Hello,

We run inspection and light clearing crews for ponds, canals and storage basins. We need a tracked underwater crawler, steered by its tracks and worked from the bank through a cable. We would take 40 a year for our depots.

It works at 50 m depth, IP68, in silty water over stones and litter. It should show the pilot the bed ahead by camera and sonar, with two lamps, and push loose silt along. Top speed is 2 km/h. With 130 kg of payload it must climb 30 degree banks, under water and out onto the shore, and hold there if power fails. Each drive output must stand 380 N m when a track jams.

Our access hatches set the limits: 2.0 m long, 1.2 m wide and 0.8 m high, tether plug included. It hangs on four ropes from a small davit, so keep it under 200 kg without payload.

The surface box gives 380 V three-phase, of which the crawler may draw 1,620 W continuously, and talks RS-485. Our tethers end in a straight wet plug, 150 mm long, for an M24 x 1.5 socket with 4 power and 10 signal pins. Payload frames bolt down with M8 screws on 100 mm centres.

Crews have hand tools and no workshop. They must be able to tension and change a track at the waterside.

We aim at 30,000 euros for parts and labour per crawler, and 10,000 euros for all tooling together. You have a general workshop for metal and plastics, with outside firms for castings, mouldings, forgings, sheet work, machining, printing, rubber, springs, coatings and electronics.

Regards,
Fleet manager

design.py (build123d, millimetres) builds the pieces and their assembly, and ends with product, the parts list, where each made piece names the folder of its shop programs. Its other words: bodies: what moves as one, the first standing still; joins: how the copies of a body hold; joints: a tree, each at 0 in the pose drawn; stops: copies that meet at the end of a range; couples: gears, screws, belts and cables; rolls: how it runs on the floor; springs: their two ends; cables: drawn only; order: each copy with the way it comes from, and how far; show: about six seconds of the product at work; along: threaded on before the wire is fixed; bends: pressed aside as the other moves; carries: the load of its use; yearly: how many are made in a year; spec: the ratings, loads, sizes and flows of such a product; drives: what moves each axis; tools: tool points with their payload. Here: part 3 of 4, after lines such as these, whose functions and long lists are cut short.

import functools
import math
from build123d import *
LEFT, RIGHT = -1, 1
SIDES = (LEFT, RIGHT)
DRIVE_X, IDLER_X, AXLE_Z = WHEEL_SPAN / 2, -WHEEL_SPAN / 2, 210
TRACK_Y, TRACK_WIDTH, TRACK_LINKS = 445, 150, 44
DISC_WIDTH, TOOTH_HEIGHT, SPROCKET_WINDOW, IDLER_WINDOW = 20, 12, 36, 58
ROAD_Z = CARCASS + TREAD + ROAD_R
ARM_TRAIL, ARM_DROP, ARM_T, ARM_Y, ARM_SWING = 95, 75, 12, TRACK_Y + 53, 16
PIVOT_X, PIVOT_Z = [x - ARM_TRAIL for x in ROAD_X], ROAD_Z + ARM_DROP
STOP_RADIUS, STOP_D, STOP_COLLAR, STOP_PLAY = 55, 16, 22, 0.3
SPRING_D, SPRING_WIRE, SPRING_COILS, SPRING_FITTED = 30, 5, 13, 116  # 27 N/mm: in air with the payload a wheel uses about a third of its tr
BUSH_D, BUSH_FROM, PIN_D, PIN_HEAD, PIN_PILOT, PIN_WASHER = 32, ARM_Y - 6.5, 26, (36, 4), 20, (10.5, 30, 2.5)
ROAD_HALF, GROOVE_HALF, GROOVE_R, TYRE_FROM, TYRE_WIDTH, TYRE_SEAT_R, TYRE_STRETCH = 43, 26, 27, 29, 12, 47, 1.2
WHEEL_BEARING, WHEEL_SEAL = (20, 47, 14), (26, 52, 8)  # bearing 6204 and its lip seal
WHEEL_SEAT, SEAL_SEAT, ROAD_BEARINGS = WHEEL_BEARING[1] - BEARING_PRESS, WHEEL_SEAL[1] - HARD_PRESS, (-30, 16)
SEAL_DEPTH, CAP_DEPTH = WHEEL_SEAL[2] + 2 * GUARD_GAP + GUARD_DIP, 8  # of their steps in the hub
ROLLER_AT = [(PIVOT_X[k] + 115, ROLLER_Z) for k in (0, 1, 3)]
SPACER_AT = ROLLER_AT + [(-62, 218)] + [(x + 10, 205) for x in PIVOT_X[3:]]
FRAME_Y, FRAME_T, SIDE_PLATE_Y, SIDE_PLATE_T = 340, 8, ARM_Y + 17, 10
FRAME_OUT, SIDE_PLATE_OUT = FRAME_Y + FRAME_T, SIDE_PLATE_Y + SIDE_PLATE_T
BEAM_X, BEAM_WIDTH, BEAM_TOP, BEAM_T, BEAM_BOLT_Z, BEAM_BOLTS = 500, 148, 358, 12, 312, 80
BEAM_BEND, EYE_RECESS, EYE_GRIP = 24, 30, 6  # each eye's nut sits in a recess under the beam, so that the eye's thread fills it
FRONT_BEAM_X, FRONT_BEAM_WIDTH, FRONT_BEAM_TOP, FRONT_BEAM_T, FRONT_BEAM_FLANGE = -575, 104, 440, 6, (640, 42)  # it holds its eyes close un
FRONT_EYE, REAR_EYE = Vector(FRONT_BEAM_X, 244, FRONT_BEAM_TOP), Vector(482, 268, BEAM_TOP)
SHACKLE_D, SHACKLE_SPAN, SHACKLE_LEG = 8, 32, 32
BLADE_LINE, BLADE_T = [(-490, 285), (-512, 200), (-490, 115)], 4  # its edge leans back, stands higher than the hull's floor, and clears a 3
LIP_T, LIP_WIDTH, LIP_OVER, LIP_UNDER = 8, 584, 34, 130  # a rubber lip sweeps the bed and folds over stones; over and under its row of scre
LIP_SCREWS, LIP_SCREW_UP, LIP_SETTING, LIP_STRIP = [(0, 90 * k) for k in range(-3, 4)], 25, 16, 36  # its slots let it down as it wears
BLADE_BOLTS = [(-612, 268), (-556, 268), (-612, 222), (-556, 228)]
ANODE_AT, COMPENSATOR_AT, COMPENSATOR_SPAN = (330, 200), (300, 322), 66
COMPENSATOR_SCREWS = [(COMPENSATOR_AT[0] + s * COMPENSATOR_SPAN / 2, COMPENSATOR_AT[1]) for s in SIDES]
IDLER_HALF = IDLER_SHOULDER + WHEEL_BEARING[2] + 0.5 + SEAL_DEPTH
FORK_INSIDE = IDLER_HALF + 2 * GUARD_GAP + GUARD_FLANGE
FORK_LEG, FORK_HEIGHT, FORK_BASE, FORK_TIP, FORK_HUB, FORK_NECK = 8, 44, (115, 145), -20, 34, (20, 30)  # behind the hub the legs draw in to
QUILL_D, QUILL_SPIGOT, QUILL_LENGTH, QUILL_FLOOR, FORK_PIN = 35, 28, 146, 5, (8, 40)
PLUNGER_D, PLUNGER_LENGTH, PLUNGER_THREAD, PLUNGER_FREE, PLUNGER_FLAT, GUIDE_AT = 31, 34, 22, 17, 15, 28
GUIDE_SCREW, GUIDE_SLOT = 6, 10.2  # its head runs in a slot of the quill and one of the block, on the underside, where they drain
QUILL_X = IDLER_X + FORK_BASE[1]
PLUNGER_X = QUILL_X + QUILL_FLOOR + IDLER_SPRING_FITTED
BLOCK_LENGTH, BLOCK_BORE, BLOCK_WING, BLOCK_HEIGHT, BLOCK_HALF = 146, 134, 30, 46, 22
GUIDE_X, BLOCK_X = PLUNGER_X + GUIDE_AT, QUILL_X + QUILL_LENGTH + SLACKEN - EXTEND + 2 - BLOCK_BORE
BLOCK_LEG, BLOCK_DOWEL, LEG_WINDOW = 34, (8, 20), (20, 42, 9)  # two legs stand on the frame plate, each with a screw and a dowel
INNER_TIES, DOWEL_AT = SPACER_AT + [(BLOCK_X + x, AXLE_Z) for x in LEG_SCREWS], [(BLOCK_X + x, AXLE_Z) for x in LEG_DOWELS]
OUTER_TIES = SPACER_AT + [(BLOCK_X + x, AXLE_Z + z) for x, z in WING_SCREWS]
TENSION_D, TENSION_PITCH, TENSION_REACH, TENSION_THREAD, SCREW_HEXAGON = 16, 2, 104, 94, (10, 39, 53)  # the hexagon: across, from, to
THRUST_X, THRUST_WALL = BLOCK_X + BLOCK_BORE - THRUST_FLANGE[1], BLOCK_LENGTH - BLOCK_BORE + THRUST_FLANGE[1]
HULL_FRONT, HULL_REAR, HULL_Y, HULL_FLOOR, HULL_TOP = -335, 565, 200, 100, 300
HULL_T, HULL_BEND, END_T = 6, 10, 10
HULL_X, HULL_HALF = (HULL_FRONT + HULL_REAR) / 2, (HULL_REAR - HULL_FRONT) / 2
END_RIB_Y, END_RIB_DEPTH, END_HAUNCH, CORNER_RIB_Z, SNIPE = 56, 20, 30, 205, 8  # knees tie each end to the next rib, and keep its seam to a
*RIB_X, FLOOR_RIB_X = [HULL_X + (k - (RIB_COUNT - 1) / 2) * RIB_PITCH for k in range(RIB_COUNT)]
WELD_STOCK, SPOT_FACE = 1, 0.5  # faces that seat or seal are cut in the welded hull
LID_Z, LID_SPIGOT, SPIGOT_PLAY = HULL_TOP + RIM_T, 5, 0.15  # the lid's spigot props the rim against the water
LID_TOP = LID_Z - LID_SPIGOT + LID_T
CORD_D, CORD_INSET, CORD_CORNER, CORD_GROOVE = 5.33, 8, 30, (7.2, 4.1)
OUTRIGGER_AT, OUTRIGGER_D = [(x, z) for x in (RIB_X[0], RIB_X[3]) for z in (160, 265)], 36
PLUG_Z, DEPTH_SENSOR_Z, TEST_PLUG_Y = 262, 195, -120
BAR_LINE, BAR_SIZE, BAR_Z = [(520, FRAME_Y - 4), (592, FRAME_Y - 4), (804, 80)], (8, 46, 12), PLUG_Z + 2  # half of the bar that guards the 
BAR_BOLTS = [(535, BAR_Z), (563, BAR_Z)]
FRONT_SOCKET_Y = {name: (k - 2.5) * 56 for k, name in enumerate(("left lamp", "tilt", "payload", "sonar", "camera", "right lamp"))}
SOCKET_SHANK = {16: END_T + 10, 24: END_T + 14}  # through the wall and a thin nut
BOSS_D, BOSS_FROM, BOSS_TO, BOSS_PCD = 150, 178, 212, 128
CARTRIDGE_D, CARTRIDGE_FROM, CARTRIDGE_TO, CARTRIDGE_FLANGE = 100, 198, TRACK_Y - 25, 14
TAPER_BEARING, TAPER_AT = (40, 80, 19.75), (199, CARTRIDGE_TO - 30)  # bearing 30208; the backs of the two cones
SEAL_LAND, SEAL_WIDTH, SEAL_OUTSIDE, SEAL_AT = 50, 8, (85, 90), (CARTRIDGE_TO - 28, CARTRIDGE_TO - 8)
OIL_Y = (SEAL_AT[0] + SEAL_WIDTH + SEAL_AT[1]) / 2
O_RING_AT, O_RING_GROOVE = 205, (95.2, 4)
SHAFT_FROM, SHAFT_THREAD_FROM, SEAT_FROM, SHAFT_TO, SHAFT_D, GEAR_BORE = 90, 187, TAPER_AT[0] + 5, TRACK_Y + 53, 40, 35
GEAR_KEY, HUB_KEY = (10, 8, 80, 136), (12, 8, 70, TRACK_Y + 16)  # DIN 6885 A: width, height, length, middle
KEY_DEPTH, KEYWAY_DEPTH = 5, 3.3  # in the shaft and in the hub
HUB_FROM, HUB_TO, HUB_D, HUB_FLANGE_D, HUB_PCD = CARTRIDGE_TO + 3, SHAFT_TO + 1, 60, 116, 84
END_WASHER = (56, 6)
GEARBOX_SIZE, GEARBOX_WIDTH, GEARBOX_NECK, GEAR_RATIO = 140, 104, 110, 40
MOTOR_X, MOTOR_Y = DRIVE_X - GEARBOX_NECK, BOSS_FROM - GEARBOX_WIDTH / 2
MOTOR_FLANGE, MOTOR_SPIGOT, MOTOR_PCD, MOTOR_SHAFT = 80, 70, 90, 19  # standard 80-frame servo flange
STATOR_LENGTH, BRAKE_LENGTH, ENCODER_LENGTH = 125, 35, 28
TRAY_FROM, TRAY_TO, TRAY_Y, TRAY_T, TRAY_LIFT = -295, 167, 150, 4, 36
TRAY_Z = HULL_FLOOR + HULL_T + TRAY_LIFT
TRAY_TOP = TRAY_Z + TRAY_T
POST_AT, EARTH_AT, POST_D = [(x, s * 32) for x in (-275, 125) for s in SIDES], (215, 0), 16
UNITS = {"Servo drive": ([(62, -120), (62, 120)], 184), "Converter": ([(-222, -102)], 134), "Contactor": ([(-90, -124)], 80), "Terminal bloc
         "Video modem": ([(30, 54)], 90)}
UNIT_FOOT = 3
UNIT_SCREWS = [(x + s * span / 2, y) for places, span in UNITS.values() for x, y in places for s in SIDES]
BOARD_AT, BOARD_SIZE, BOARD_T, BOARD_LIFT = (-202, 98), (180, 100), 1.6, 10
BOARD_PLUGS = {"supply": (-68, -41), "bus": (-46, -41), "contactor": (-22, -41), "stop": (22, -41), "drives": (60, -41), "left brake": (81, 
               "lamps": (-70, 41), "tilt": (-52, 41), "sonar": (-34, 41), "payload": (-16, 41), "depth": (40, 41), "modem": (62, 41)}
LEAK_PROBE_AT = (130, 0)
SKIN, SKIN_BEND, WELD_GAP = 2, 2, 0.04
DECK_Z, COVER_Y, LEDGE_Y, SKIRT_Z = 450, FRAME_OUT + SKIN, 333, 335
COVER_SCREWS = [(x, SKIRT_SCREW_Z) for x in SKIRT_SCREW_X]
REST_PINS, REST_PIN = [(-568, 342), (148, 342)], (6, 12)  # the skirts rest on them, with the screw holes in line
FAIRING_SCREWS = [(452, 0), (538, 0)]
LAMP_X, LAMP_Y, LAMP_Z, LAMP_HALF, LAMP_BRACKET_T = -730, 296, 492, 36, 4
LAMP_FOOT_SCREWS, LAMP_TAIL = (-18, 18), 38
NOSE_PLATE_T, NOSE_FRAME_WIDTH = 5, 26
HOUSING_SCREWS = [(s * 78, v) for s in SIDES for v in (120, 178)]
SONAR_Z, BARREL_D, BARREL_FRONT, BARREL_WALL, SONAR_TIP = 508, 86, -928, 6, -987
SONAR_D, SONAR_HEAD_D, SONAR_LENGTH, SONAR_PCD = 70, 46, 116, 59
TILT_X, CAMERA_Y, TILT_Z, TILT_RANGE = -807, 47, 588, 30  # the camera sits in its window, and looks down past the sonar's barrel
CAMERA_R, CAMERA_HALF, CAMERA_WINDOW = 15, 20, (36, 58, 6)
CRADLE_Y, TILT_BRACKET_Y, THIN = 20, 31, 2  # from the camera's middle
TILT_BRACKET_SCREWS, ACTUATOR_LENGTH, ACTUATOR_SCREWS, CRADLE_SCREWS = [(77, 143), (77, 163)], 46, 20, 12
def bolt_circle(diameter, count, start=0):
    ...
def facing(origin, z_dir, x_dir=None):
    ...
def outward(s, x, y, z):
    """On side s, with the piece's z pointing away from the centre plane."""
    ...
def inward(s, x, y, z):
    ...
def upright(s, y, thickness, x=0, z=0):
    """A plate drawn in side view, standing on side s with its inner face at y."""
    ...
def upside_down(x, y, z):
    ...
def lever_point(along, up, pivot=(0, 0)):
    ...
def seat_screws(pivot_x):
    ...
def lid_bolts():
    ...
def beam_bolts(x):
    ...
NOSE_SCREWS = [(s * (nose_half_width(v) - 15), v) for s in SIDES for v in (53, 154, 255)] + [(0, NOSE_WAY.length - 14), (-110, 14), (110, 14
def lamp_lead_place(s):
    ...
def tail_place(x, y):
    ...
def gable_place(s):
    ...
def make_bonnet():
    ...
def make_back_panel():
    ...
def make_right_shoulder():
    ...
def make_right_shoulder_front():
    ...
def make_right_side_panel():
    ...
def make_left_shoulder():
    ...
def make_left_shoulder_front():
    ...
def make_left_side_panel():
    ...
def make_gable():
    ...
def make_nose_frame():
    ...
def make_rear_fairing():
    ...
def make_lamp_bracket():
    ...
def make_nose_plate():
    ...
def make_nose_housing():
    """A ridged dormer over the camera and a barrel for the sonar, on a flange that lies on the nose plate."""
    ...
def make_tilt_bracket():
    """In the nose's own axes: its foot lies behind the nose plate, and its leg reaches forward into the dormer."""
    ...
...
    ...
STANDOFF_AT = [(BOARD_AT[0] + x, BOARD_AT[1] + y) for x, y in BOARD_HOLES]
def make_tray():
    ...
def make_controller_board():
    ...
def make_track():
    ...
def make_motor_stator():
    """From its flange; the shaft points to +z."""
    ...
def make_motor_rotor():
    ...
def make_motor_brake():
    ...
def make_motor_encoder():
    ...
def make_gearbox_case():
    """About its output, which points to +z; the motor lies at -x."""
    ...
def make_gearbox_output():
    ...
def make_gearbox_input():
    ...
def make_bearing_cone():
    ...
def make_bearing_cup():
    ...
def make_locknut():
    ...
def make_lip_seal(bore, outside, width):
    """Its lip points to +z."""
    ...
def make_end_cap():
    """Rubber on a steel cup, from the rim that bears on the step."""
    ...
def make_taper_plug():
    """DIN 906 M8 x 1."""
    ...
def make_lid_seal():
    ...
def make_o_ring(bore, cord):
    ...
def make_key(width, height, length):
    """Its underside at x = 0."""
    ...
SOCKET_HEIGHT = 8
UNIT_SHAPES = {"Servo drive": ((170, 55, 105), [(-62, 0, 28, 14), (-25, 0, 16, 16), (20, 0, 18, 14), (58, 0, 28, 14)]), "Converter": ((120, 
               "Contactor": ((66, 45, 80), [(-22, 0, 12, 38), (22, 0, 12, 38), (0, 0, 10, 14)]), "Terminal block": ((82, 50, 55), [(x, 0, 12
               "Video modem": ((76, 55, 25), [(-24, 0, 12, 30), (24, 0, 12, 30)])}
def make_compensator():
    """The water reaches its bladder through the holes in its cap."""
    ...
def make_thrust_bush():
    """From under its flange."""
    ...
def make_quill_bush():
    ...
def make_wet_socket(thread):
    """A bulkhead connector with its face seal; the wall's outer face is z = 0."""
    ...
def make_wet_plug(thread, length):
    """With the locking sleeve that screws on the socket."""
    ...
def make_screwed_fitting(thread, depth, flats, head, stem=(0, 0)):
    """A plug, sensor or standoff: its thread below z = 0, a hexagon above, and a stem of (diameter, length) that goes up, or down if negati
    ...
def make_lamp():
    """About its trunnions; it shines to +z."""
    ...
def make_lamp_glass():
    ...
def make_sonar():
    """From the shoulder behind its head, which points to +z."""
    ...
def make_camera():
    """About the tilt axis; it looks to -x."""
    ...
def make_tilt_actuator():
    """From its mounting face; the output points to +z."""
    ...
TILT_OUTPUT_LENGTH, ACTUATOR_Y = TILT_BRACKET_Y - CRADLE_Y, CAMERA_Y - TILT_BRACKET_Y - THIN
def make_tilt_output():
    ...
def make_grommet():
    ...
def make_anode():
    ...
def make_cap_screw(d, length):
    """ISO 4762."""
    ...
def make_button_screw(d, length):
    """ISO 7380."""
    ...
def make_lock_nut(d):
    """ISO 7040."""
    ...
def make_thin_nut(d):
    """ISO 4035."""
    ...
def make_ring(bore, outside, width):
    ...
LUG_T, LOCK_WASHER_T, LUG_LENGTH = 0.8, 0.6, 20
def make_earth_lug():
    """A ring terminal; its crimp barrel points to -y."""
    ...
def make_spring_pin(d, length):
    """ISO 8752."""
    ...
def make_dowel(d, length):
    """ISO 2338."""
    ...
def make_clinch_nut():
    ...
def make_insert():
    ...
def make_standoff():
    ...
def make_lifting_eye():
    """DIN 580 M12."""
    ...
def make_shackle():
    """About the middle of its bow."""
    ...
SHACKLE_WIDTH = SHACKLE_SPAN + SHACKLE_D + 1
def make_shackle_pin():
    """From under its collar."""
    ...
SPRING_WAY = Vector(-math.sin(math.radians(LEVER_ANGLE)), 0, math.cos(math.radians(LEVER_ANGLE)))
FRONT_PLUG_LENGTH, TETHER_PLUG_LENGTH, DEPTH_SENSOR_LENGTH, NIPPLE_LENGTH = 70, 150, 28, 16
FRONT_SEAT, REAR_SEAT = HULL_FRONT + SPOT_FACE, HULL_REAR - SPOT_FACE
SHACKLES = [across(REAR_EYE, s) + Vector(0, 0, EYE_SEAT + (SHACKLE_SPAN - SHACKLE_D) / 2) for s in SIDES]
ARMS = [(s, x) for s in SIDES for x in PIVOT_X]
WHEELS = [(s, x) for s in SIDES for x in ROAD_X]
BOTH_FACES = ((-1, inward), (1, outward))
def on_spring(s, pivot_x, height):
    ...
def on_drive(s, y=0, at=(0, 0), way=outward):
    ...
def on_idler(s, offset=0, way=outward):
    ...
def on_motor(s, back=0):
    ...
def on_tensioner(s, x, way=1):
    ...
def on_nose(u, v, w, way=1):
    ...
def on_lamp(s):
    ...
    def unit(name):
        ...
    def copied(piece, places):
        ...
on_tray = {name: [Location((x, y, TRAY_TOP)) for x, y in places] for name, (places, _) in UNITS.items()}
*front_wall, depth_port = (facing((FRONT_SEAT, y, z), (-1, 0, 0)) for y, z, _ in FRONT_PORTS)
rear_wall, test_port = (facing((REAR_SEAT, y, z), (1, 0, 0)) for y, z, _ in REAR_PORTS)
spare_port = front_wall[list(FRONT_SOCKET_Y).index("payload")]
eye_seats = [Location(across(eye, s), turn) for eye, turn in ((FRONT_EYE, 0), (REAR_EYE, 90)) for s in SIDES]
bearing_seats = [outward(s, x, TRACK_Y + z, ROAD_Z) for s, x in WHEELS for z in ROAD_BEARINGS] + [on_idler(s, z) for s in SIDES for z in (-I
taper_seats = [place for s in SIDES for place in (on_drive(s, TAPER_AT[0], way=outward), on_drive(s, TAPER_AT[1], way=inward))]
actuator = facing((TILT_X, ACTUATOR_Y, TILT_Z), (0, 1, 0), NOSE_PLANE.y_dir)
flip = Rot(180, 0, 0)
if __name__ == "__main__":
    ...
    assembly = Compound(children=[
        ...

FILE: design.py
        *copied(make_end_rib(), [facing((HULL_X + a * (HULL_HALF - END_T), s * END_RIB_Y, HULL_FLOOR + HULL_T), (0, a, 0), (-a, 0, 0)) for a in SIDES for s in SIDES]),  # End rib
        *copied(make_corner_rib(), [facing((HULL_FRONT + END_T, s * (HULL_Y - HULL_T), CORNER_RIB_Z), (0, 0, -s)) for s in SIDES]),  # Corner rib
        Location((HULL_X, 0, LID_Z)) * make_hull_rim(),  # Hull rim-1
        *copied(make_drive_boss(), [on_drive(s) for s in SIDES]),  # Drive boss
        *copied(make_outrigger(), [outward(s, x, 0, z) for s in SIDES for x, z in OUTRIGGER_AT]),  # Outrigger
        *copied(make_tray_post(), [Location((x, y, HULL_FLOOR + HULL_T)) for x, y in POST_AT + [EARTH_AT]]),  # Tray post
        Location((HULL_X, 0, LID_Z - CORD_GROOVE[1] + CORD_D / 2)) * make_lid_seal(),  # Lid seal-1
        Location((HULL_X, 0, LID_TOP)) * make_lid(),  # Lid-1
        *copied(make_cap_screw(8, 30), [Location((HULL_X + x, y, LID_TOP)) for x, y in lid_bolts()]),  # Lid screw
        test_port * make_screwed_fitting(12, 12, 17, 6),  # Test plug-1

        Location((0, 0, TRAY_Z)) * make_tray(),  # Tray-1
        *copied(make_cap_screw(5, 12), [Location((x, y, TRAY_TOP)) for x, y in POST_AT]),  # Tray screw
        *copied(unit("Servo drive"), on_tray["Servo drive"]),  # Servo drive
        *copied(unit("Converter"), on_tray["Converter"]),  # Converter
        *copied(unit("Contactor"), on_tray["Contactor"]),  # Contactor
        *copied(unit("Terminal block"), on_tray["Terminal block"]),  # Terminal block
        *copied(unit("Video modem"), on_tray["Video modem"]),  # Video modem
        *copied(make_cap_screw(4, 8), [Location((x, y, TRAY_TOP + UNIT_FOOT)) for x, y in UNIT_SCREWS]),  # Unit screw
        Location((*EARTH_AT, TRAY_Z)) * make_ring(5.3, 10, LOCK_WASHER_T),  # Earth lock washer-1
        Location((*EARTH_AT, TRAY_Z + LOCK_WASHER_T)) * make_earth_lug(),  # Earth lug-1
        Location((*EARTH_AT, TRAY_Z + LOCK_WASHER_T + LUG_T)) * make_cap_screw(5, 8),  # Earth screw-1
        *copied(make_standoff(), [Location((x, y, TRAY_TOP)) for x, y in STANDOFF_AT]),  # Standoff
        Location((*BOARD_AT, TRAY_TOP + BOARD_LIFT)) * make_controller_board(),  # Controller board-1
        *copied(make_cap_screw(3, 6), [Location((x, y, TRAY_TOP + BOARD_LIFT + BOARD_T)) for x, y in STANDOFF_AT]),  # Board screw
        Location((*LEAK_PROBE_AT, TRAY_TOP)) * make_screwed_fitting(8, TRAY_T, 13, 6, (6, -TRAY_LIFT - 2)),  # Leak probe-1
        depth_port * make_screwed_fitting(16, SOCKET_SHANK[16], 22, 10, (13, -DEPTH_SENSOR_LENGTH)),  # Depth sensor-1
        *copied(make_wet_socket(16), front_wall),  # Front socket
        *copied(make_thin_nut(16), [port * Pos(0, 0, SPOT_FACE - END_T) * flip for port in front_wall + [depth_port]]),  # Socket nut
        *copied(make_wet_plug(16, FRONT_PLUG_LENGTH), [port for port in front_wall if port is not spare_port]),  # Front plug
        spare_port * make_wet_plug(16, 50),  # Blanking plug-1
        rear_wall * make_wet_socket(24),  # Tether socket-1
        rear_wall * Pos(0, 0, SPOT_FACE - END_T) * flip * make_thin_nut(24),  # Tether nut-1
        rear_wall * make_wet_plug(24, TETHER_PLUG_LENGTH),  # Tether plug-1

        *copied(make_motor_stator(), [on_motor(s) for s in SIDES]),  # Motor stator
        *copied(make_motor_rotor(), [on_motor(s) for s in SIDES]),  # Motor rotor
        *copied(make_motor_brake(), [on_motor(s, STATOR_LENGTH) for s in SIDES]),  # Motor brake
        *copied(make_motor_encoder(), [on_motor(s, STATOR_LENGTH + BRAKE_LENGTH) for s in SIDES]),  # Motor encoder
        *copied(make_cap_screw(6, 20), [on_motor(s, 10) * Pos(*p) * flip for s in SIDES for p in bolt_circle(MOTOR_PCD, 4, 45)]),  # Motor screw
        *copied(make_gearbox_case(), [on_drive(s, MOTOR_Y) for s in SIDES]),  # Gearbox case
        *copied(make_gearbox_input(), [on_motor(s) for s in SIDES]),  # Gearbox input
        *copied(make_gearbox_output(), [on_drive(s, MOTOR_Y) for s in SIDES]),  # Gearbox output
        *copied(make_cap_screw(8, 120), [on_drive(s, BOSS_FROM - GEARBOX_WIDTH, p, inward) for s in SIDES for p in bolt_circle(BOSS_PCD, 4, 45)]),  # Gearbox screw
        *copied(make_cartridge(), [on_drive(s) for s in SIDES]),  # Cartridge
        *copied(make_o_ring(95, 3), [on_drive(s, O_RING_AT) for s in SIDES]),  # Cartridge O-ring
        *copied(make_cap_screw(8, 30), [on_drive(s, BOSS_TO + CARTRIDGE_FLANGE, p) for s in SIDES for p in bolt_circle(BOSS_PCD, 6)]),  # Cartridge screw
        *copied(make_taper_plug(), [facing((DRIVE_X + CARTRIDGE_D / 2, s * OIL_Y, AXLE_Z), (1, 0, 0)) for s in SIDES]),  # Grease plug
        *copied(make_screwed_fitting(8, 7, 11, 5, (6, NIPPLE_LENGTH)), [facing((DRIVE_X - CARTRIDGE_D / 2, s * OIL_Y, AXLE_Z), (-1, 0, 0)) for s in SIDES]),  # Oil nipple
        *copied(make_bearing_cup(), taper_seats),  # Bearing cup
        *copied(make_bearing_cone(), taper_seats),  # Bearing cone
        *copied(make_output_shaft(), [on_drive(s) for s in SIDES]),  # Output shaft
        *copied(make_locknut(), [on_drive(s, TAPER_AT[0], way=inward) for s in SIDES]),  # Locknut
        *copied(make_lip_seal(SEAL_LAND, SEAL_OUTSIDE[0], SEAL_WIDTH), [on_drive(s, SEAL_AT[0]) for s in SIDES]),  # Inner shaft seal
        *copied(make_lip_seal(SEAL_LAND, SEAL_OUTSIDE[1], SEAL_WIDTH), [on_drive(s, SEAL_AT[1] + SEAL_WIDTH, way=inward) for s in SIDES]),  # Outer shaft seal
        *copied(make_key(*GEAR_KEY[:3]), [on_drive(s, GEAR_KEY[3], (GEAR_BORE / 2 - KEY_DEPTH, 0)) for s in SIDES]),  # Gearbox key
        *copied(make_key(*HUB_KEY[:3]), [on_drive(s, HUB_KEY[3], (SHAFT_D / 2 - KEY_DEPTH, 0)) for s in SIDES]),  # Hub key
        *copied(make_sprocket_hub(), [on_drive(s) for s in SIDES]),  # Sprocket hub
        *copied(make_sprocket(), [on_drive(s, TRACK_Y - DISC_WIDTH / 2) for s in SIDES]),  # Sprocket
        *copied(make_ring(8.4, 16, 1.6), [on_drive(s, TRACK_Y + DISC_WIDTH / 2, p) for s in SIDES for p in bolt_circle(HUB_PCD, 6)]),  # Sprocket washer
        *copied(make_cap_screw(8, 30), [on_drive(s, TRACK_Y + DISC_WIDTH / 2 + 1.6, p) for s in SIDES for p in bolt_circle(HUB_PCD, 6)]),  # Sprocket screw
        *copied(make_end_washer(), [on_drive(s, HUB_TO) for s in SIDES]),  # End washer
        *copied(make_cap_screw(12, 30), [on_drive(s, HUB_TO + END_WASHER[1]) for s in SIDES]),  # End screw

        *copied(make_frame_plate(), [upright(s, FRAME_Y, FRAME_T) for s in SIDES]),  # Frame plate
        *copied(make_cap_screw(12, 30), [outward(s, x, FRAME_OUT, z) for s in SIDES for x, z in OUTRIGGER_AT]),  # Frame screw

        *copied(make_spacer(), [outward(s, x, FRAME_OUT, z) for s in SIDES for x, z in SPACER_AT]),  # Spacer
        *copied(make_button_screw(10, 25), [inward(s, x, FRAME_Y, z) for s in SIDES for x, z in INNER_TIES]),  # Inner tie screw
        *copied(make_button_screw(10, 25), [outward(s, x, SIDE_PLATE_OUT, z) for s in SIDES for x, z in OUTER_TIES]),  # Outer tie screw
        *copied(make_carrier_roller(), [outward(s, x, TRACK_Y, z) for s in SIDES for x, z in ROLLER_AT]),  # Carrier roller
        *copied(make_anode(), [inward(s, ANODE_AT[0], FRAME_Y, ANODE_AT[1]) for s in SIDES]),  # Anode
        *copied(make_cap_screw(8, 16), [inward(s, ANODE_AT[0], FRAME_Y - 8, ANODE_AT[1]) for s in SIDES]),  # Anode screw
        *copied(make_compensator(), [inward(s, COMPENSATOR_AT[0], FRAME_Y, COMPENSATOR_AT[1]) for s in SIDES]),  # Compensator
        *copied(make_cap_screw(4, 10), [inward(s, x, FRAME_Y - UNIT_FOOT, z) for s in SIDES for x, z in COMPENSATOR_SCREWS]),  # Compensator screw
        *copied(make_dowel(*REST_PIN), [outward(s, x, FRAME_Y, z) for s in SIDES for x, z in REST_PINS]),  # Rest pin
        *copied(make_side_plate(), [upright(s, SIDE_PLATE_Y, SIDE_PLATE_T) for s in SIDES]),  # Side plate

        *copied(make_swing_arm(), [upright(s, ARM_Y - ARM_T / 2, ARM_T, x, PIVOT_Z) for s, x in ARMS]),  # Swing arm
        *copied(make_arm_bush(), [outward(s, x, BUSH_FROM, PIVOT_Z) for s, x in ARMS]),  # Arm bush
        *copied(make_stop_pin(), [outward(s, x, ARM_Y - ARM_T / 2, z) for s, pivot in ARMS for x, z in [lever_point(STOP_RADIUS, 0, (pivot, PIVOT_Z))]]),  # Stop pin
        *copied(make_pivot_pin(), [outward(s, x, BUSH_FROM - 0.2, PIVOT_Z) for s, x in ARMS]),  # Pivot pin
        *copied(make_ring(*PIN_WASHER), [outward(s, x, SIDE_PLATE_OUT, PIVOT_Z) for s, x in ARMS]),  # Pivot washer
        *copied(make_button_screw(10, 20), [outward(s, x, SIDE_PLATE_OUT + PIN_WASHER[2], PIVOT_Z) for s, x in ARMS]),  # Pivot screw
        *copied(make_arm_spring(), [facing(on_spring(s, x, 0), SPRING_WAY, (0, 1, 0)) for s in SIDES for x in PIVOT_X[1:-1]]),  # Arm spring
        *copied(make_end_spring(), [facing(on_spring(s, x, 0), SPRING_WAY, (0, 1, 0)) for s in SIDES for x in (PIVOT_X[0], PIVOT_X[-1])]),  # End spring
        *copied(make_bumper(), [facing(on_spring(s, x, SPRING_FITTED), -SPRING_WAY, (0, 1, 0)) for s, x in ARMS]),  # Bumper
        *copied(make_spring_seat(), [facing(on_spring(s, x, SPRING_FITTED), -SPRING_WAY, SPRING_WAY.cross(Vector(0, s, 0))) for s, x in ARMS]),  # Spring seat
        *copied(make_button_screw(6, 20), [outward(s, x, SIDE_PLATE_OUT, z) for s, pivot in ARMS for x, z in seat_screws(pivot)]),  # Seat screw
        *copied(make_wheel_axle(), [outward(s, x, TRACK_Y, ROAD_Z) for s, x in WHEELS]),  # Wheel axle
        *copied(make_ring(*PIN_WASHER), [outward(s, x, ARM_Y + ARM_T / 2, ROAD_Z) for s, x in WHEELS]),  # Stub washer
        *copied(make_cap_screw(10, 25), [outward(s, x, ARM_Y + ARM_T / 2 + PIN_WASHER[2], ROAD_Z) for s, x in WHEELS]),  # Stub screw
        *copied(make_road_wheel(), [outward(s, x, TRACK_Y, ROAD_Z) for s, x in WHEELS]),  # Road wheel
        *copied(make_tyre(), [outward(s, x, TRACK_Y + z, ROAD_Z) for s, x in WHEELS for z in (-TYRE_FROM - TYRE_WIDTH, TYRE_FROM)]),  # Tyre
        *copied(make_ring(WHEEL_BEARING[0], 28.6, WHEEL_BEARING[2]), bearing_seats),  # Inner ring
        *copied(make_ring(29.2, *WHEEL_BEARING[1:]), bearing_seats),  # Outer ring
        *copied(make_lip_seal(*WHEEL_SEAL), [outward(s, x, TRACK_Y + ROAD_HALF - SEAL_DEPTH, ROAD_Z) for s, x in WHEELS]),  # Wheel seal
        *copied(make_dirt_guard(), [outward(s, x, TRACK_Y + ROAD_HALF, ROAD_Z) for s, x in WHEELS] + [on_idler(s, a * IDLER_HALF, way) for s in SIDES for a, way in BOTH_FACES]),  # Dirt guard
        *copied(make_taper_plug(), [facing((x + GROOVE_R, s * TRACK_Y, ROAD_Z), (1, 0, 0)) for s, x in WHEELS] + [on_tensioner(s, IDLER_X + IDLER_PORT) for s in SIDES]),  # Hub plug
        *copied(make_ring(8.4, 24, 2), [inward(s, x, TRACK_Y + ROAD_BEARINGS[0] - 0.2, ROAD_Z) for s, x in WHEELS]),  # Axle washer
        *copied(make_button_screw(8, 16), [inward(s, x, TRACK_Y + ROAD_BEARINGS[0] - 2.2, ROAD_Z) for s, x in WHEELS]),  # Axle screw
        *copied(make_end_cap(), [inward(s, x, TRACK_Y - ROAD_HALF + CAP_DEPTH, ROAD_Z) for s, x in WHEELS]),  # End cap

        Location((BLOCK_X, TRACK_Y, AXLE_Z)) * make_tension_block(),  # Tension block-1
        Location((BLOCK_X, -TRACK_Y, AXLE_Z)) * make_left_tension_block(),  # Left tension block-1
        *copied(make_quill_bush(), [on_tensioner(s, BLOCK_X) for s in SIDES]),  # Quill bush
        *copied(make_dowel(*BLOCK_DOWEL), [outward(s, x, FRAME_Y, z) for s in SIDES for x, z in DOWEL_AT]),  # Block dowel
        *copied(make_thrust_bush(), [on_tensioner(s, BLOCK_X + BLOCK_BORE) for s in SIDES]),  # Thrust bush
        *copied(make_tension_screw(), [on_tensioner(s, THRUST_X) for s in SIDES]),  # Tension screw
        *copied(make_lock_nut(TENSION_D), [on_tensioner(s, BLOCK_X + BLOCK_LENGTH) for s in SIDES]),  # Tension nut
        *copied(make_quill(), [on_tensioner(s, QUILL_X) for s in SIDES]),  # Quill
        *copied(make_idler_spring(), [on_tensioner(s, QUILL_X + QUILL_FLOOR) for s in SIDES]),  # Idler spring
        *copied(make_plunger(), [on_tensioner(s, PLUNGER_X) for s in SIDES]),  # Plunger
        *copied(make_cap_screw(GUIDE_SCREW, 6), [upside_down(GUIDE_X, s * TRACK_Y, AXLE_Z - PLUNGER_FLAT) for s in SIDES]),  # Guide screw
        *copied(make_idler_fork(), [Location((IDLER_X, s * TRACK_Y, AXLE_Z)) for s in SIDES]),  # Idler fork
        *copied(make_spring_pin(*FORK_PIN), [Location((IDLER_X + sum(FORK_BASE) / 2, s * TRACK_Y, AXLE_Z - FORK_PIN[1] / 2)) for s in SIDES]),  # Fork pin
        *copied(make_idler(), [on_idler(s) for s in SIDES]),  # Idler
        *copied(make_idler_axle(), [on_idler(s) for s in SIDES]),  # Idler axle
        *copied(make_seal_sleeve(), [on_idler(s, a * SLEEVE_FROM, way) for s in SIDES for a, way in BOTH_FACES]),  # Seal sleeve
        *copied(make_lip_seal(*WHEEL_SEAL), [on_idler(s, a * (IDLER_HALF - SEAL_DEPTH), way) for s in SIDES for a, way in BOTH_FACES]),  # Idler seal
        *copied(make_button_screw(10, 25), [on_idler(s, a * (FORK_INSIDE + FORK_LEG), way) for s in SIDES for a, way in BOTH_FACES]),  # Idler screw
        *copied(make_track(), [upright(s, TRACK_Y, 0) for s in SIDES]),  # Track

        Location((FRONT_BEAM_X, 0, FRONT_BEAM_TOP)) * make_front_beam(),  # Front beam-1
        *copied(make_cap_screw(8, 12), [inward(s, x, FRAME_Y - FRONT_BEAM_T, z) for s in SIDES for x, z in beam_bolts(FRONT_BEAM_X)]),  # Front beam screw
        Location((BEAM_X, 0, BEAM_TOP)) * make_cross_beam(),  # Cross beam-1
        *copied(make_cap_screw(8, 20), [inward(s, x, FRAME_Y - BEAM_T, z) for s in SIDES for x, z in beam_bolts(BEAM_X)]),  # Beam screw
        Location() * make_guard_bar(),  # Guard bar-1
        *copied(make_cap_screw(8, 16), [inward(s, x, FRAME_Y - BAR_SIZE[0], z) for s in SIDES for x, z in BAR_BOLTS]),  # Guard bar screw
        *copied(make_lifting_eye(), eye_seats),  # Lifting eye
        *copied(make_lock_nut(12), [upside_down(eye.X, s * eye.Y, eye.Z - thickness) for eye, thickness in ((FRONT_EYE, FRONT_BEAM_T), (REAR_EYE, EYE_GRIP)) for s in SIDES]),  # Eye nut
        *copied(make_shackle(), [Location(bow) for bow in SHACKLES]),  # Shackle
        *copied(make_shackle_pin(), [facing(bow + Vector(-SHACKLE_WIDTH / 2, 0, SHACKLE_LEG), (-1, 0, 0)) for bow in SHACKLES]),  # Shackle pin
        Location() * make_blade(),  # Blade-1
        *copied(make_blade_bracket(), [upright(s, FRAME_Y - BLADE_T, BLADE_T) for s in SIDES]),  # Blade bracket
        lip_place() * make_blade_lip(),  # Blade lip-1
        lip_place(LIP_T) * make_lip_strip(),  # Lip strip-1
        *copied(make_button_screw(6, 25), [lip_place(LIP_T + BLADE_T) * Pos(*p) for p in LIP_SCREWS]),  # Lip screw
        *copied(make_lock_nut(6), [lip_place(-BLADE_T) * Pos(*p) * flip for p in LIP_SCREWS]),  # Lip nut
        *copied(make_cap_screw(8, 12), [inward(s, x, FRAME_Y - BLADE_T, z) for s in SIDES for x, z in BLADE_BOLTS]),  # Blade screw

        Location() * make_bonnet(),  # Bonnet-1
        Location() * make_back_panel(),  # Back panel-1
        Location() * make_left_shoulder(),  # Left shoulder-1
        Location() * make_right_shoulder(),  # Right shoulder-1
        Location() * make_left_shoulder_front(),  # Left shoulder front-1
        Location() * make_right_shoulder_front(),  # Right shoulder front-1
        Location() * make_left_side_panel(),  # Left side panel-1
        Location() * make_right_side_panel(),  # Right side panel-1
        *copied(make_gable(), [gable_place(s) for s in SIDES]),  # Gable
        Location() * make_nose_frame(),  # Nose frame-1
        *copied(make_button_screw(6, 10), [outward(s, x, COVER_Y, z) for s in SIDES for x, z in COVER_SCREWS]),  # Skirt screw
        Location() * make_rear_fairing(),  # Rear fairing-1
        *copied(make_insert(), [tail_place(*p) * flip for p in FAIRING_SCREWS]),  # Fairing insert
        *copied(make_button_screw(5, 10), [tail_place(*p) * Pos(0, 0, -SKIN) * flip for p in FAIRING_SCREWS]),  # Fairing screw
        *copied(make_lamp_bracket(), [Location((LAMP_X, s * LAMP_Y, DECK_Z)) for s in SIDES]),  # Lamp bracket
        *copied(make_lamp(), [on_lamp(s) for s in SIDES]),  # Lamp
        *copied(make_lamp_glass(), [on_lamp(s) for s in SIDES]),  # Lamp glass
        *copied(make_cap_screw(6, 12), [facing((LAMP_X, s * LAMP_Y + a * (LAMP_HALF + LAMP_BRACKET_T), LAMP_Z), (0, a, 0)) for s in SIDES for a in SIDES]),  # Lamp screw
        *copied(make_button_screw(4, 6), [upside_down(LAMP_X, s * LAMP_Y + y, DECK_Z - SKIN) for s in SIDES for y in LAMP_FOOT_SCREWS]),  # Lamp foot screw
        *copied(make_grommet(), [lamp_lead_place(s) for s in SIDES]),  # Grommet

        *copied(make_clinch_nut(), [on_nose(*p, -SKIN, -1) for p in NOSE_SCREWS]),  # Clinch nut
        on_nose(0, 0, 0) * make_nose_plate(),  # Nose plate-1
        *copied(make_button_screw(5, 10), [on_nose(*p, NOSE_PLATE_T) for p in NOSE_SCREWS]),  # Nose screw
        Location() * make_nose_housing(),  # Nose housing-1
        *copied(make_button_screw(5, 10), [on_nose(*p, NOSE_PLATE_T + 4) for p in HOUSING_SCREWS]),  # Housing screw
        facing((BARREL_FRONT + BARREL_WALL, 0, SONAR_Z), (-1, 0, 0)) * make_sonar(),  # Sonar-1
        *copied(make_button_screw(4, 12), [facing((BARREL_FRONT, y, SONAR_Z + z), (-1, 0, 0)) for y, z in bolt_circle(SONAR_PCD, 4, 45)]),  # Sonar screw
        on_nose(0, 0, 0) * make_tilt_bracket(),  # Tilt bracket-1
        *copied(make_cap_screw(4, 6), [on_nose(*p, -THIN, -1) for p in TILT_BRACKET_SCREWS]),  # Bracket screw
        actuator * make_tilt_actuator(),  # Tilt actuator-1
        facing((TILT_X, ACTUATOR_Y, TILT_Z), (0, 1, 0)) * make_tilt_output(),  # Tilt output-1
        *copied(make_cap_screw(3, 6), [actuator * Pos(a * ACTUATOR_SCREWS / 2, b * ACTUATOR_SCREWS / 2, THIN) for a in SIDES for b in SIDES]),  # Actuator screw
        Location((TILT_X, CAMERA_Y, TILT_Z)) * make_camera_cradle(),  # Camera cradle-1
        *copied(make_cap_screw(3, 6), [outward(RIGHT, TILT_X + s * CRADLE_SCREWS / 2, CAMERA_Y - CRADLE_Y, TILT_Z) for s in SIDES]),  # Cradle screw
        Location((TILT_X, CAMERA_Y, TILT_Z)) * make_camera(),  # Camera-1
        *copied(make_cap_screw(3, 6), [upside_down(TILT_X + s * CRADLE_SCREWS / 2, CAMERA_Y, TILT_Z - CAMERA_R - 2 - THIN) for s in SIDES]),  # Camera screw
    ])


# ---------------------------------------------------------------- product

YELLOW, GREY_BLUE, BLACK = "#fbcb0a paint", "#7b98ad paint", "black paint"
AL_SHEET, AL_BAR, STAINLESS = "aluminium 5052-H32", "aluminium 6061-T6", "stainless steel 316"
UP, DOWN, FORE, AFT = [0, 0, 1], [0, 0, -1], [-1, 0, 0], [1, 0, 0]
WHEEL_AXIS = [0, -1, 0]


def made(material, finish, *names, **words):
    return {name: {"folder": name.lower().replace(" ", "_"), "material": material, "finish": finish, **words} for name in names}


def bought(what, *names, finish="stainless steel", **words):
    return {name: {"bought": what, "finish": finish, **words} for name in names}


def thread(d, pitch, start, end, male=False):
    return {"male": male, "d": d, "pitch": pitch, "from": list(start), "to": list(end)}


def numbered(name, count, start=0):
    return [f"{name}-{start + k + 1}" for k in range(count)]


def some(name, index, count):
    """The copies of a piece that belong to the index-th of several like assemblies, count to each."""
    return numbered(name, count, index * count)


def put(copies, way=None, travel=60, **words):
    return {"put": [copies] if isinstance(copies, str) else copies, **({"from": list(way), "travel": travel} if way else {}), **words}


def group(name, *steps):
    return {"group": name, "steps": list(steps)}


def route(d, finish, *corners, first="frame"):
    """A cable that runs straight from corner to corner and bends at a little over three diameters."""
    corners = [Vector(c) for c in corners]
    ways = [(b - a).normalized() for a, b in zip(corners, corners[1:])]
    points = [(corners[0], ways[0])]
    for corner, before, after in zip(corners[1:], ways, ways[1:]):
        reach = 3.4 * d * math.tan(math.radians(before.get_angle(after)) / 2)
        points += [(corner - before * reach, before), (corner + after * reach, after)]
    points.append((corners[-1], ways[-1]))
    return {"d": d, "finish": finish, "through": [["frame" if k else first, list(p), list(way)] for k, (p, way) in enumerate(points)]}


def hop(d, finish, start, end, height, *via):
    """From one upright socket to another, over the units between them."""
    return route(d, finish, start, (*start[:2], height), *((*p, height) for p in via), (*end[:2], height), end)


def hanging(d, finish, *points):
    """A rope or cable that curves freely through the points."""
    points = [Vector(p) for p in points]
    return {"d": d, "finish": finish, "through": [["frame", list(p), list((points[min(k + 1, len(points) - 1)] - points[max(k - 1, 0)]).normalized())] for k, p in enumerate(points)]}


def socket(name, k, copy=0, aside=0):
    (x, y), (size, sockets, *_) = UNITS[name][0][copy], UNIT_SHAPES[name]
    return x + sockets[k][0], y + aside, TRAY_TOP + size[2] + SOCKET_HEIGHT


def header(name, aside=0):
    return BOARD_AT[0] + BOARD_PLUGS[name][0] + aside, BOARD_AT[1] + BOARD_PLUGS[name][1], TRAY_TOP + BOARD_LIFT + BOARD_T


def from_front(name, end, height, *via):
    """From the inner end of a socket in the hull's front wall to an upright one."""
    y = FRONT_SOCKET_Y[name]
    return route(4, "black rubber", (FRONT_SEAT + SOCKET_SHANK[16], y, PLUG_Z), (HULL_FRONT + 38, y, PLUG_Z), *((*p, height) for p in via), (*end[:2], height), end)


def from_tether(d, finish, y, z, lane, end):
    """From the inner end of the tether's socket, along one side of the middle posts."""
    return route(d, finish, (REAR_SEAT - SOCKET_SHANK[24], y, z), (522, y, z), (484, lane, z), (end[0] + 45, lane, z), (*end[:2], z), end)


def to_nose(d, name, *corners, first="frame"):
    """From a unit on the cover, over the front beam, round a service loop that lies on the lid, and down to its plug. The loop lets the cover rise 700."""
    y, high, low, turn, drop = FRONT_SOCKET_Y[name], corners[-1][2], LID_TOP + 20, -160, -445
    return route(d, "black rubber", *corners, (-540, y, high), (turn, y, low + 70), (turn, y, low), (drop, y, low), (drop, y, PLUG_Z), (FRONT_SEAT - FRONT_PLUG_LENGTH, y, PLUG_Z), first=first)


MOTOR = "AC servo motor 750 W 380 V 3000 r/min 2.39 N m, oil-filled, with its own expansion bladder, 24 V holding brake and 2500 pulse encoder"
GEARBOX = "right-angle hypoid gearbox 40:1, hollow shaft 35, 380 N m peak"
ACTUATOR = "sealed servo actuator 24 V 1 N m with gearing and position sensor"
LAMP = "underwater LED lamp 24 V 15 W"

pieces = {
    **made(AL_SHEET, BLACK, "Hull tub", "Hull front", "Hull rear", "Hull rib", "Floor rib", "End rib", "Corner rib", "Hull rim"),
    **made(AL_BAR, BLACK, "Drive boss", "Outrigger", "Tray post", "Frame plate"),
    **made(AL_BAR, "black anodised aluminium", "Lid", "Cartridge", "Spacer", "Tension block", "Left tension block", "Idler fork", "Spring seat", "Idler"),
    **made(AL_BAR, "#a9b49b paint", "Side plate", "Swing arm"),
    **made(AL_BAR, "anodised aluminium", "Road wheel"),
    **made(AL_SHEET, "anodised aluminium", "Tray", "Tilt bracket", "Camera cradle"),
    **made(AL_SHEET, YELLOW, "Cross beam", "Front beam", "Blade", "Blade bracket", "Guard bar", "Lip strip", "Bonnet", "Back panel", "Left shoulder", "Right shoulder", "Left shoulder front", "Right shoulder front", "Left side panel", "Right side panel", "Gable", "Nose frame"),
    **made(AL_SHEET, "#3f5060 paint", "Nose plate"),
    **made("PA12", GREY_BLUE, "Nose housing", "Rear fairing"),
    **made(STAINLESS, BLACK, "Lamp bracket", "Sprocket hub", "End washer"),
    **made(STAINLESS, "stainless steel", "Output shaft", "Pivot pin", "Stop pin", "Wheel axle", "Idler axle", "Seal sleeve", "Quill"),
    **made("phosphor bronze", "bronze", "Plunger", threads=[thread(TENSION_D, TENSION_PITCH, (0, 0, 0), (0, 0, PLUNGER_THREAD))]),
    **made(STAINLESS, "stainless steel", "Tension screw",
           threads=[thread(TENSION_D, TENSION_PITCH, (0, 0, start), (0, 0, end), True) for start, end in ((TENSION_THREAD - TENSION_REACH, -TENSION_REACH), (THRUST_WALL, SCREW_HEXAGON[1] - 2))]),
    **made("stainless steel 304", "stainless steel", "Arm spring", "End spring", "Idler spring"),
    **made("phosphor bronze", "bronze", "Arm bush"),
    **made("acetal (POM)", "black plastic", "Sprocket", "Carrier roller", "Dirt guard"),
    **made("TPU", "black rubber", "Tyre", "Bumper"),
    **made("rubber NR", "black rubber", "Blade lip"),
    **made("FR4", "green", "Controller board"),
    **bought("rubber track 150 x 60 x 44 with steel cords", "Track", finish="#2b2826 rubber", material="rubber NR", grams=9000),
    **bought(MOTOR, "Motor stator", finish=BLACK, material=AL_BAR, grams=1900),
    **bought(MOTOR, "Motor rotor", finish="steel", material="steel C45", grams=900),
    **bought(MOTOR, "Motor brake", finish="dark grey paint", material="steel C45", grams=600),
    **bought(MOTOR, "Motor encoder", finish="black plastic", material="PBT-GF30", grams=150),
    **bought(GEARBOX, "Gearbox case", finish="#5d7f9c paint", material="aluminium A380", grams=3400, threads=[thread(6, 1, (-GEARBOX_NECK, y, z), (14 - GEARBOX_NECK, y, z)) for y, z in bolt_circle(MOTOR_PCD, 4, 45)]),
    **bought(GEARBOX, "Gearbox input", finish="steel", material="case-hardening steel 16MnCr5", grams=450),
    **bought(GEARBOX, "Gearbox output", finish="steel", material="case-hardening steel 16MnCr5", grams=1900),
    **bought("tapered roller bearing 30208", "Bearing cone", finish="steel", material="bearing steel 100Cr6", grams=270),
    **bought("tapered roller bearing 30208", "Bearing cup", finish="steel", material="bearing steel 100Cr6", grams=150),
    **bought("BEARING 6204", "Inner ring", "Outer ring"),  # stainless, clearance C3, and open, so that the grease passes
    **bought("self-locking bearing nut KM8 M40 x 1.5", "Locknut", finish="steel", material="steel C45", threads=[thread(SHAFT_D, 1.5, (0, 0, 0), (0, 0, 9))]),
    **bought("radial shaft seal 50 x 85 x 8 NBR, pressure type", "Inner shaft seal", finish="black rubber", material="rubber NBR"),
    **bought("radial shaft seal 50 x 90 x 8 NBR, with dirt lip", "Outer shaft seal", finish="black rubber", material="rubber NBR"),
    **bought("radial shaft seal 26 x 52 x 8 NBR, pressure type", "Wheel seal", "Idler seal", finish="black rubber", material="rubber NBR"),
    **bought("sealing end cap 52 x 6.5, NBR on a steel cup", "End cap", finish="black rubber", material="rubber NBR"),
    **bought("O-ring NBR, cord 5.33, 2,480 long", "Lid seal", finish="black rubber", material="rubber NBR"),
    **bought("ORING 95x3", "Cartridge O-ring", finish="black rubber", material="rubber NBR"),
    **bought("slit grommet 28 x 10", "Grommet", finish="black rubber", material="rubber EPDM"),
    **bought("parallel key DIN 6885 A 10 x 8 x 80", "Gearbox key", material=STAINLESS),
    **bought("parallel key DIN 6885 A 12 x 8 x 70", "Hub key", material=STAINLESS),
    **bought("taper plug DIN 906 M8 x 1, coated with sealant", "Grease plug", "Hub plug", material=STAINLESS, threads=[thread(8, 1, (0, 0, 0), (0, 0, -8), True)]),
    **bought("hose nipple M8 x 1 taper, for hose 6", "Oil nipple", material=STAINLESS, threads=[thread(8, 1, (0, 0, 0), (0, 0, -7), True)]),
    **bought("flanged polymer plain bearing 18 x 20 x 12", "Thrust bush", finish="grey plastic", material="acetal (POM)"),
    **bought("polymer plain bearing 35 x 39 x 40", "Quill bush", finish="grey plastic", material="acetal (POM)"),
    **bought("vacuum test plug M12 x 1.5 with face seal", "Test plug", material=STAINLESS, threads=[thread(12, 1.5, (0, 0, 0), (0, 0, -12), True)]),
    **bought("lifting eye bolt DIN 580 M12", "Lifting eye", material=STAINLESS, threads=[thread(12, 1.75, (0, 0, 0), (0, 0, -20.5), True)]),
    **bought("wide D shackle 8 with screw pin, 400 kg", "Shackle", material=STAINLESS, threads=[thread(SHACKLE_D, 1.25, (SHACKLE_WIDTH / 2, 0, SHACKLE_LEG), (SHACKLE_SPAN - SHACKLE_WIDTH / 2, 0, SHACKLE_LEG))]),
    **bought("screw pin M8 of the shackle", "Shackle pin", material=STAINLESS, threads=[thread(SHACKLE_D, 1.25, (0, 0, 12 - SHACKLE_WIDTH), (0, 0, -SHACKLE_WIDTH), True)]),
    **bought("toothed lock washer DIN 6797 5.3 x 10", "Earth lock washer", material=STAINLESS),
    **bought("ring terminal M5, 2.5 mm2", "Earth lug", finish="tin", material="copper"),
    **bought("large washer ISO 7093 8.4 x 24 x 2", "Axle washer", material=STAINLESS),
    **bought("large washer ISO 7093 10.5 x 30 x 2.5", "Pivot washer", "Stub washer", material=STAINLESS),
    **bought("spring pin ISO 8752 8 x 40", "Fork pin", material="stainless spring steel 301"),
    **bought("hexagon standoff M3 x 10, male and female", "Standoff", finish="brass", material="brass C360", threads=[thread(3, 0.5, (0, 0, 0), (0, 0, -TRAY_T), True), thread(3, 0.5, (0, 0, BOARD_LIFT), (0, 0, BOARD_LIFT - 7))]),
    **bought("zinc disc anode 60 x 18", "Anode", finish="zinc", material="zinc"),
    **bought("servo drive 380 V 750 W, 3.5 A rated and 10 A peak, Modbus and CANopen, safe torque off, built-in chopper and 80 W regeneration resistor", "Servo drive", finish="dark grey plastic", material="PC-ABS V0", grams=1100),
    **bought("power supply 380 V to 24 V 5 A, 120 W, with a short boost that trips fuses", "Converter", finish="aluminium", material=AL_SHEET, grams=550),
    **bought("contactor 3 pole 400 V 9 A with 24 V coil and mirror contact", "Contactor", finish="light grey plastic", material="PA6-GF30 V0", grams=350),
    **bought("fused terminal block 500 V, 3 x 10 A and 2 x 2 A", "Terminal block", finish="grey plastic", material="PA6 V0", grams=200),
    **bought("two-wire video and Ethernet modem 24 V 3 W", "Video modem", finish="blue plastic", material="ABS V0", grams=90),
    **bought("oil compensator 60 ml, spring-loaded bladder 0.3 bar over ambient", "Compensator", finish="black plastic", material="acetal (POM)", grams=180),
    **bought("leak probe M8, two electrodes", "Leak probe", finish="black plastic", material="acetal (POM)", threads=[thread(8, 1.25, (0, 0, 0), (0, 0, -TRAY_T), True)]),
    **bought("depth sensor 0 to 10 bar, 5 V, M16 x 1.5 with face seal", "Depth sensor", material=STAINLESS, threads=[thread(16, 1.5, (0, 0, 0), (0, 0, -SOCKET_SHANK[16]), True)]),
    **bought("wet bulkhead socket M16 x 1.5, keyed, 6 pins 5 A, with face seal", "Front socket", material=STAINLESS, grams=45, threads=[thread(16, 1.5, (0, 0, 0), (0, 0, -SOCKET_SHANK[16]), True), thread(16, 1, (0, 0, 8), (0, 0, 20), True)]),
    **bought("wet cable plug, keyed, 6 pins 5 A, with locking sleeve", "Front plug", finish="black plastic", material="acetal (POM)", threads=[thread(16, 1, (0, 0, 9), (0, 0, 20))]),
    **bought("wet blanking plug with locking sleeve", "Blanking plug", finish="black plastic", material="acetal (POM)", threads=[thread(16, 1, (0, 0, 9), (0, 0, 20))]),
    **bought("wet bulkhead socket M24 x 1.5, keyed, 4 pins 600 V 20 A and 10 signal pins, with face seal", "Tether socket", material=STAINLESS, grams=140,
             threads=[thread(24, 1.5, (0, 0, 0), (0, 0, -SOCKET_SHANK[24]), True), thread(24, 1.5, (0, 0, 8), (0, 0, 20), True)]),
    **bought("wet cable plug, keyed, 4 pins 600 V 20 A and 10 signal pins, with locking sleeve and moulded boot", "Tether plug", finish="black plastic", material="acetal (POM)", threads=[thread(24, 1.5, (0, 0, 9), (0, 0, 20))]),
    **bought(LAMP, "Lamp", finish=BLACK, material=AL_BAR, grams=420, threads=[thread(6, 1, (s * LAMP_HALF, 0, 0), (s * (LAMP_HALF - 10), 0, 0)) for s in SIDES]),
    **bought(LAMP, "Lamp glass", finish="clear", material="glass"),
    **bought("scanning sonar 24 V 5 W", "Sonar", finish="#a8232b plastic", material="acetal (POM)", grams=900, threads=[thread(4, 0.7, (x, y, 0), (x, y, -9)) for x, y in bolt_circle(SONAR_PCD, 4, 45)]),
    **bought("underwater camera 1080p 24 V 3 W", "Camera", finish="black anodised aluminium", material=AL_BAR, grams=110,
             threads=[thread(3, 0.5, (s * CRADLE_SCREWS / 2, 0, -CAMERA_R - 2), (s * CRADLE_SCREWS / 2, 0, 4 - CAMERA_R)) for s in SIDES]),
    **bought(ACTUATOR, "Tilt actuator", finish="black anodised aluminium", material=AL_BAR, grams=130,
             threads=[thread(3, 0.5, (a * ACTUATOR_SCREWS / 2, b * ACTUATOR_SCREWS / 2, 0), (a * ACTUATOR_SCREWS / 2, b * ACTUATOR_SCREWS / 2, -6)) for a in SIDES for b in SIDES]),
    **bought(ACTUATOR, "Tilt output", material=STAINLESS, grams=30, threads=[thread(3, 0.5, (s * CRADLE_SCREWS / 2, 0, TILT_OUTPUT_LENGTH), (s * CRADLE_SCREWS / 2, 0, TILT_OUTPUT_LENGTH - 6)) for s in SIDES]),
    **bought("ISO4762 M3x6", "Board screw", "Actuator screw", "Cradle screw", "Camera screw"),
    **bought("ISO4762 M4x6", "Bracket screw"),
    **bought("ISO4762 M4x8", "Unit screw"),
    **bought("ISO4762 M4x10", "Compensator screw"),
    **bought("ISO4762 M5x8", "Earth screw"),
    **bought("ISO4762 M5x12", "Tray screw"),
    **bought("ISO4762 M6x6", "Guide screw"),
    **bought("ISO4762 M6x12", "Lamp screw"),

    **bought("ISO4762 M6x20", "Motor screw"),
    **bought("ISO4762 M8x12", "Blade screw", "Front beam screw"),
    **bought("ISO4762 M8x16", "Anode screw", "Guard bar screw"),
    **bought("ISO4762 M8x20", "Beam screw"),
    **bought("ISO4762 M8x30", "Lid screw", "Cartridge screw", "Sprocket screw"),
    **bought("ISO4762 M8x120", "Gearbox screw"),
    **bought("ISO4762 M10x25", "Stub screw"),
    **bought("ISO4762 M12x30", "End screw", "Frame screw"),
    **bought("ISO7380 M4x6", "Lamp foot screw"),
    **bought("ISO7380 M4x12", "Sonar screw"),
    **bought("ISO7380 M5x10", "Nose screw", "Housing screw", "Fairing screw"),
    **bought("ISO7380 M6x10", "Skirt screw"),
    **bought("ISO7380 M6x20", "Seat screw"),
    **bought("ISO7380 M6x25", "Lip screw"),
    **bought("ISO7380 M8x16", "Axle screw"),
    **bought("ISO7380 M10x20", "Pivot screw"),
    **bought("ISO7380 M10x25", "Inner tie screw", "Outer tie screw", "Idler screw"),
    **bought("ISO7040 M6", "Lip nut"),
    **bought("ISO7040 M12", "Eye nut"),
    **bought("ISO7040 M16", "Tension nut"),
    **bought("ISO4035 M16x1.5", "Socket nut"),
    **bought("ISO4035 M24x1.5", "Tether nut"),
    **bought("ISO7089 M8", "Sprocket washer"),
    **bought("ISO2338 6x12", "Rest pin"),
    **bought("ISO2338 8x20", "Block dowel"),
    **bought("CLINCH M5", "Clinch nut"),
    **bought("INSERT M5x8", "Fairing insert", finish="brass"),
}

bodies, joints, couples, stops, springs, bends, drives = {"frame": []}, [], [], [], [], [], []
ribs, posts = numbered("Hull rib", len(RIB_X)) + ["Floor rib-1"], numbered("Tray post", len(POST_AT) + 1)  # the last post is the earth stud
hull_welds = [("Hull tub-1", other) for other in ["Hull front-1", "Hull rear-1", "Hull rim-1", *ribs, *numbered("Drive boss", 2), *numbered("Outrigger", 2 * len(OUTRIGGER_AT)), *posts]]
hull_welds += [("Hull rim-1", other) for other in ["Hull front-1", "Hull rear-1", *ribs[:-1], *numbered("End rib", 4)]]
for i, (end, rib) in enumerate((("Hull front-1", ribs[0]), ("Hull rear-1", ribs[-1]))):
    hull_welds += [(other, brace) for brace in some("End rib", i, 2) for other in ("Hull tub-1", end, rib)]
for n in (1, 2):
    hull_welds += [(other, f"Corner rib-{n}") for other in ("Hull tub-1", "Hull front-1", ribs[0], f"End rib-{n}")] + [(ribs[-1], f"Drive boss-{n}")]
cover_welds = [("Bonnet-1", "Back panel-1"), ("Bonnet-1", "Nose frame-1"), ("Left side panel-1", "Right side panel-1")]
for i, side in enumerate(("Left", "Right")):
    panel, shoulder, front, gable = f"{side} side panel-1", f"{side} shoulder-1", f"{side} shoulder front-1", f"Gable-{i + 1}"
    cover_welds += [(panel, other) for other in ("Bonnet-1", "Back panel-1", "Nose frame-1", shoulder, front)] + [(shoulder, other) for other in ("Bonnet-1", front, gable)] + [(gable, "Back panel-1"), (front, "Bonnet-1")]
blade_welds = [("Blade-1", bracket) for bracket in numbered("Blade bracket", 2)]
joins = [[a, b, "weld"] for a, b in hull_welds + cover_welds + blade_welds]  # TIG
joins += [[f"Shackle-{i + 1}", f"Lifting eye-{i + 3}", "linked"] for i in range(2)]
joins += [[nut, "Nose frame-1", "press"] for nut in numbered("Clinch nut", len(NOSE_SCREWS))]
joins += [[insert, "Rear fairing-1", "press"] for insert in numbered("Fairing insert", 2)]  # melted in with a hot tip
# Every screw without a lock nut or toothed washer is set with medium thread locker, which is not listed as a join
# Wet seats of stainless and bronze in aluminium, and the lid's screws, go together with insulating paste

order = [
    put("Hull tub-1"), put(posts, UP, 220), put(ribs, UP, 220),
    *(put([f"Drive boss-{i + 1}", *some("Outrigger", i, len(OUTRIGGER_AT))], (0, s, 0)) for i, s in enumerate(SIDES)),
    put("Hull front-1", FORE), put("Hull rear-1", AFT), put(numbered("End rib", 4), UP, 220), put(numbered("Corner rib", 2), UP, 120), put("Hull rim-1", UP),
]
running_gear = []


def hinge(name, on, at, copies, axis=WHEEL_AXIS, **words):
    bodies[name] = copies
    joints.append({"name": name, "type": "hinge", "on": on, "moves": name, "at": list(at), "axis": axis, **words})
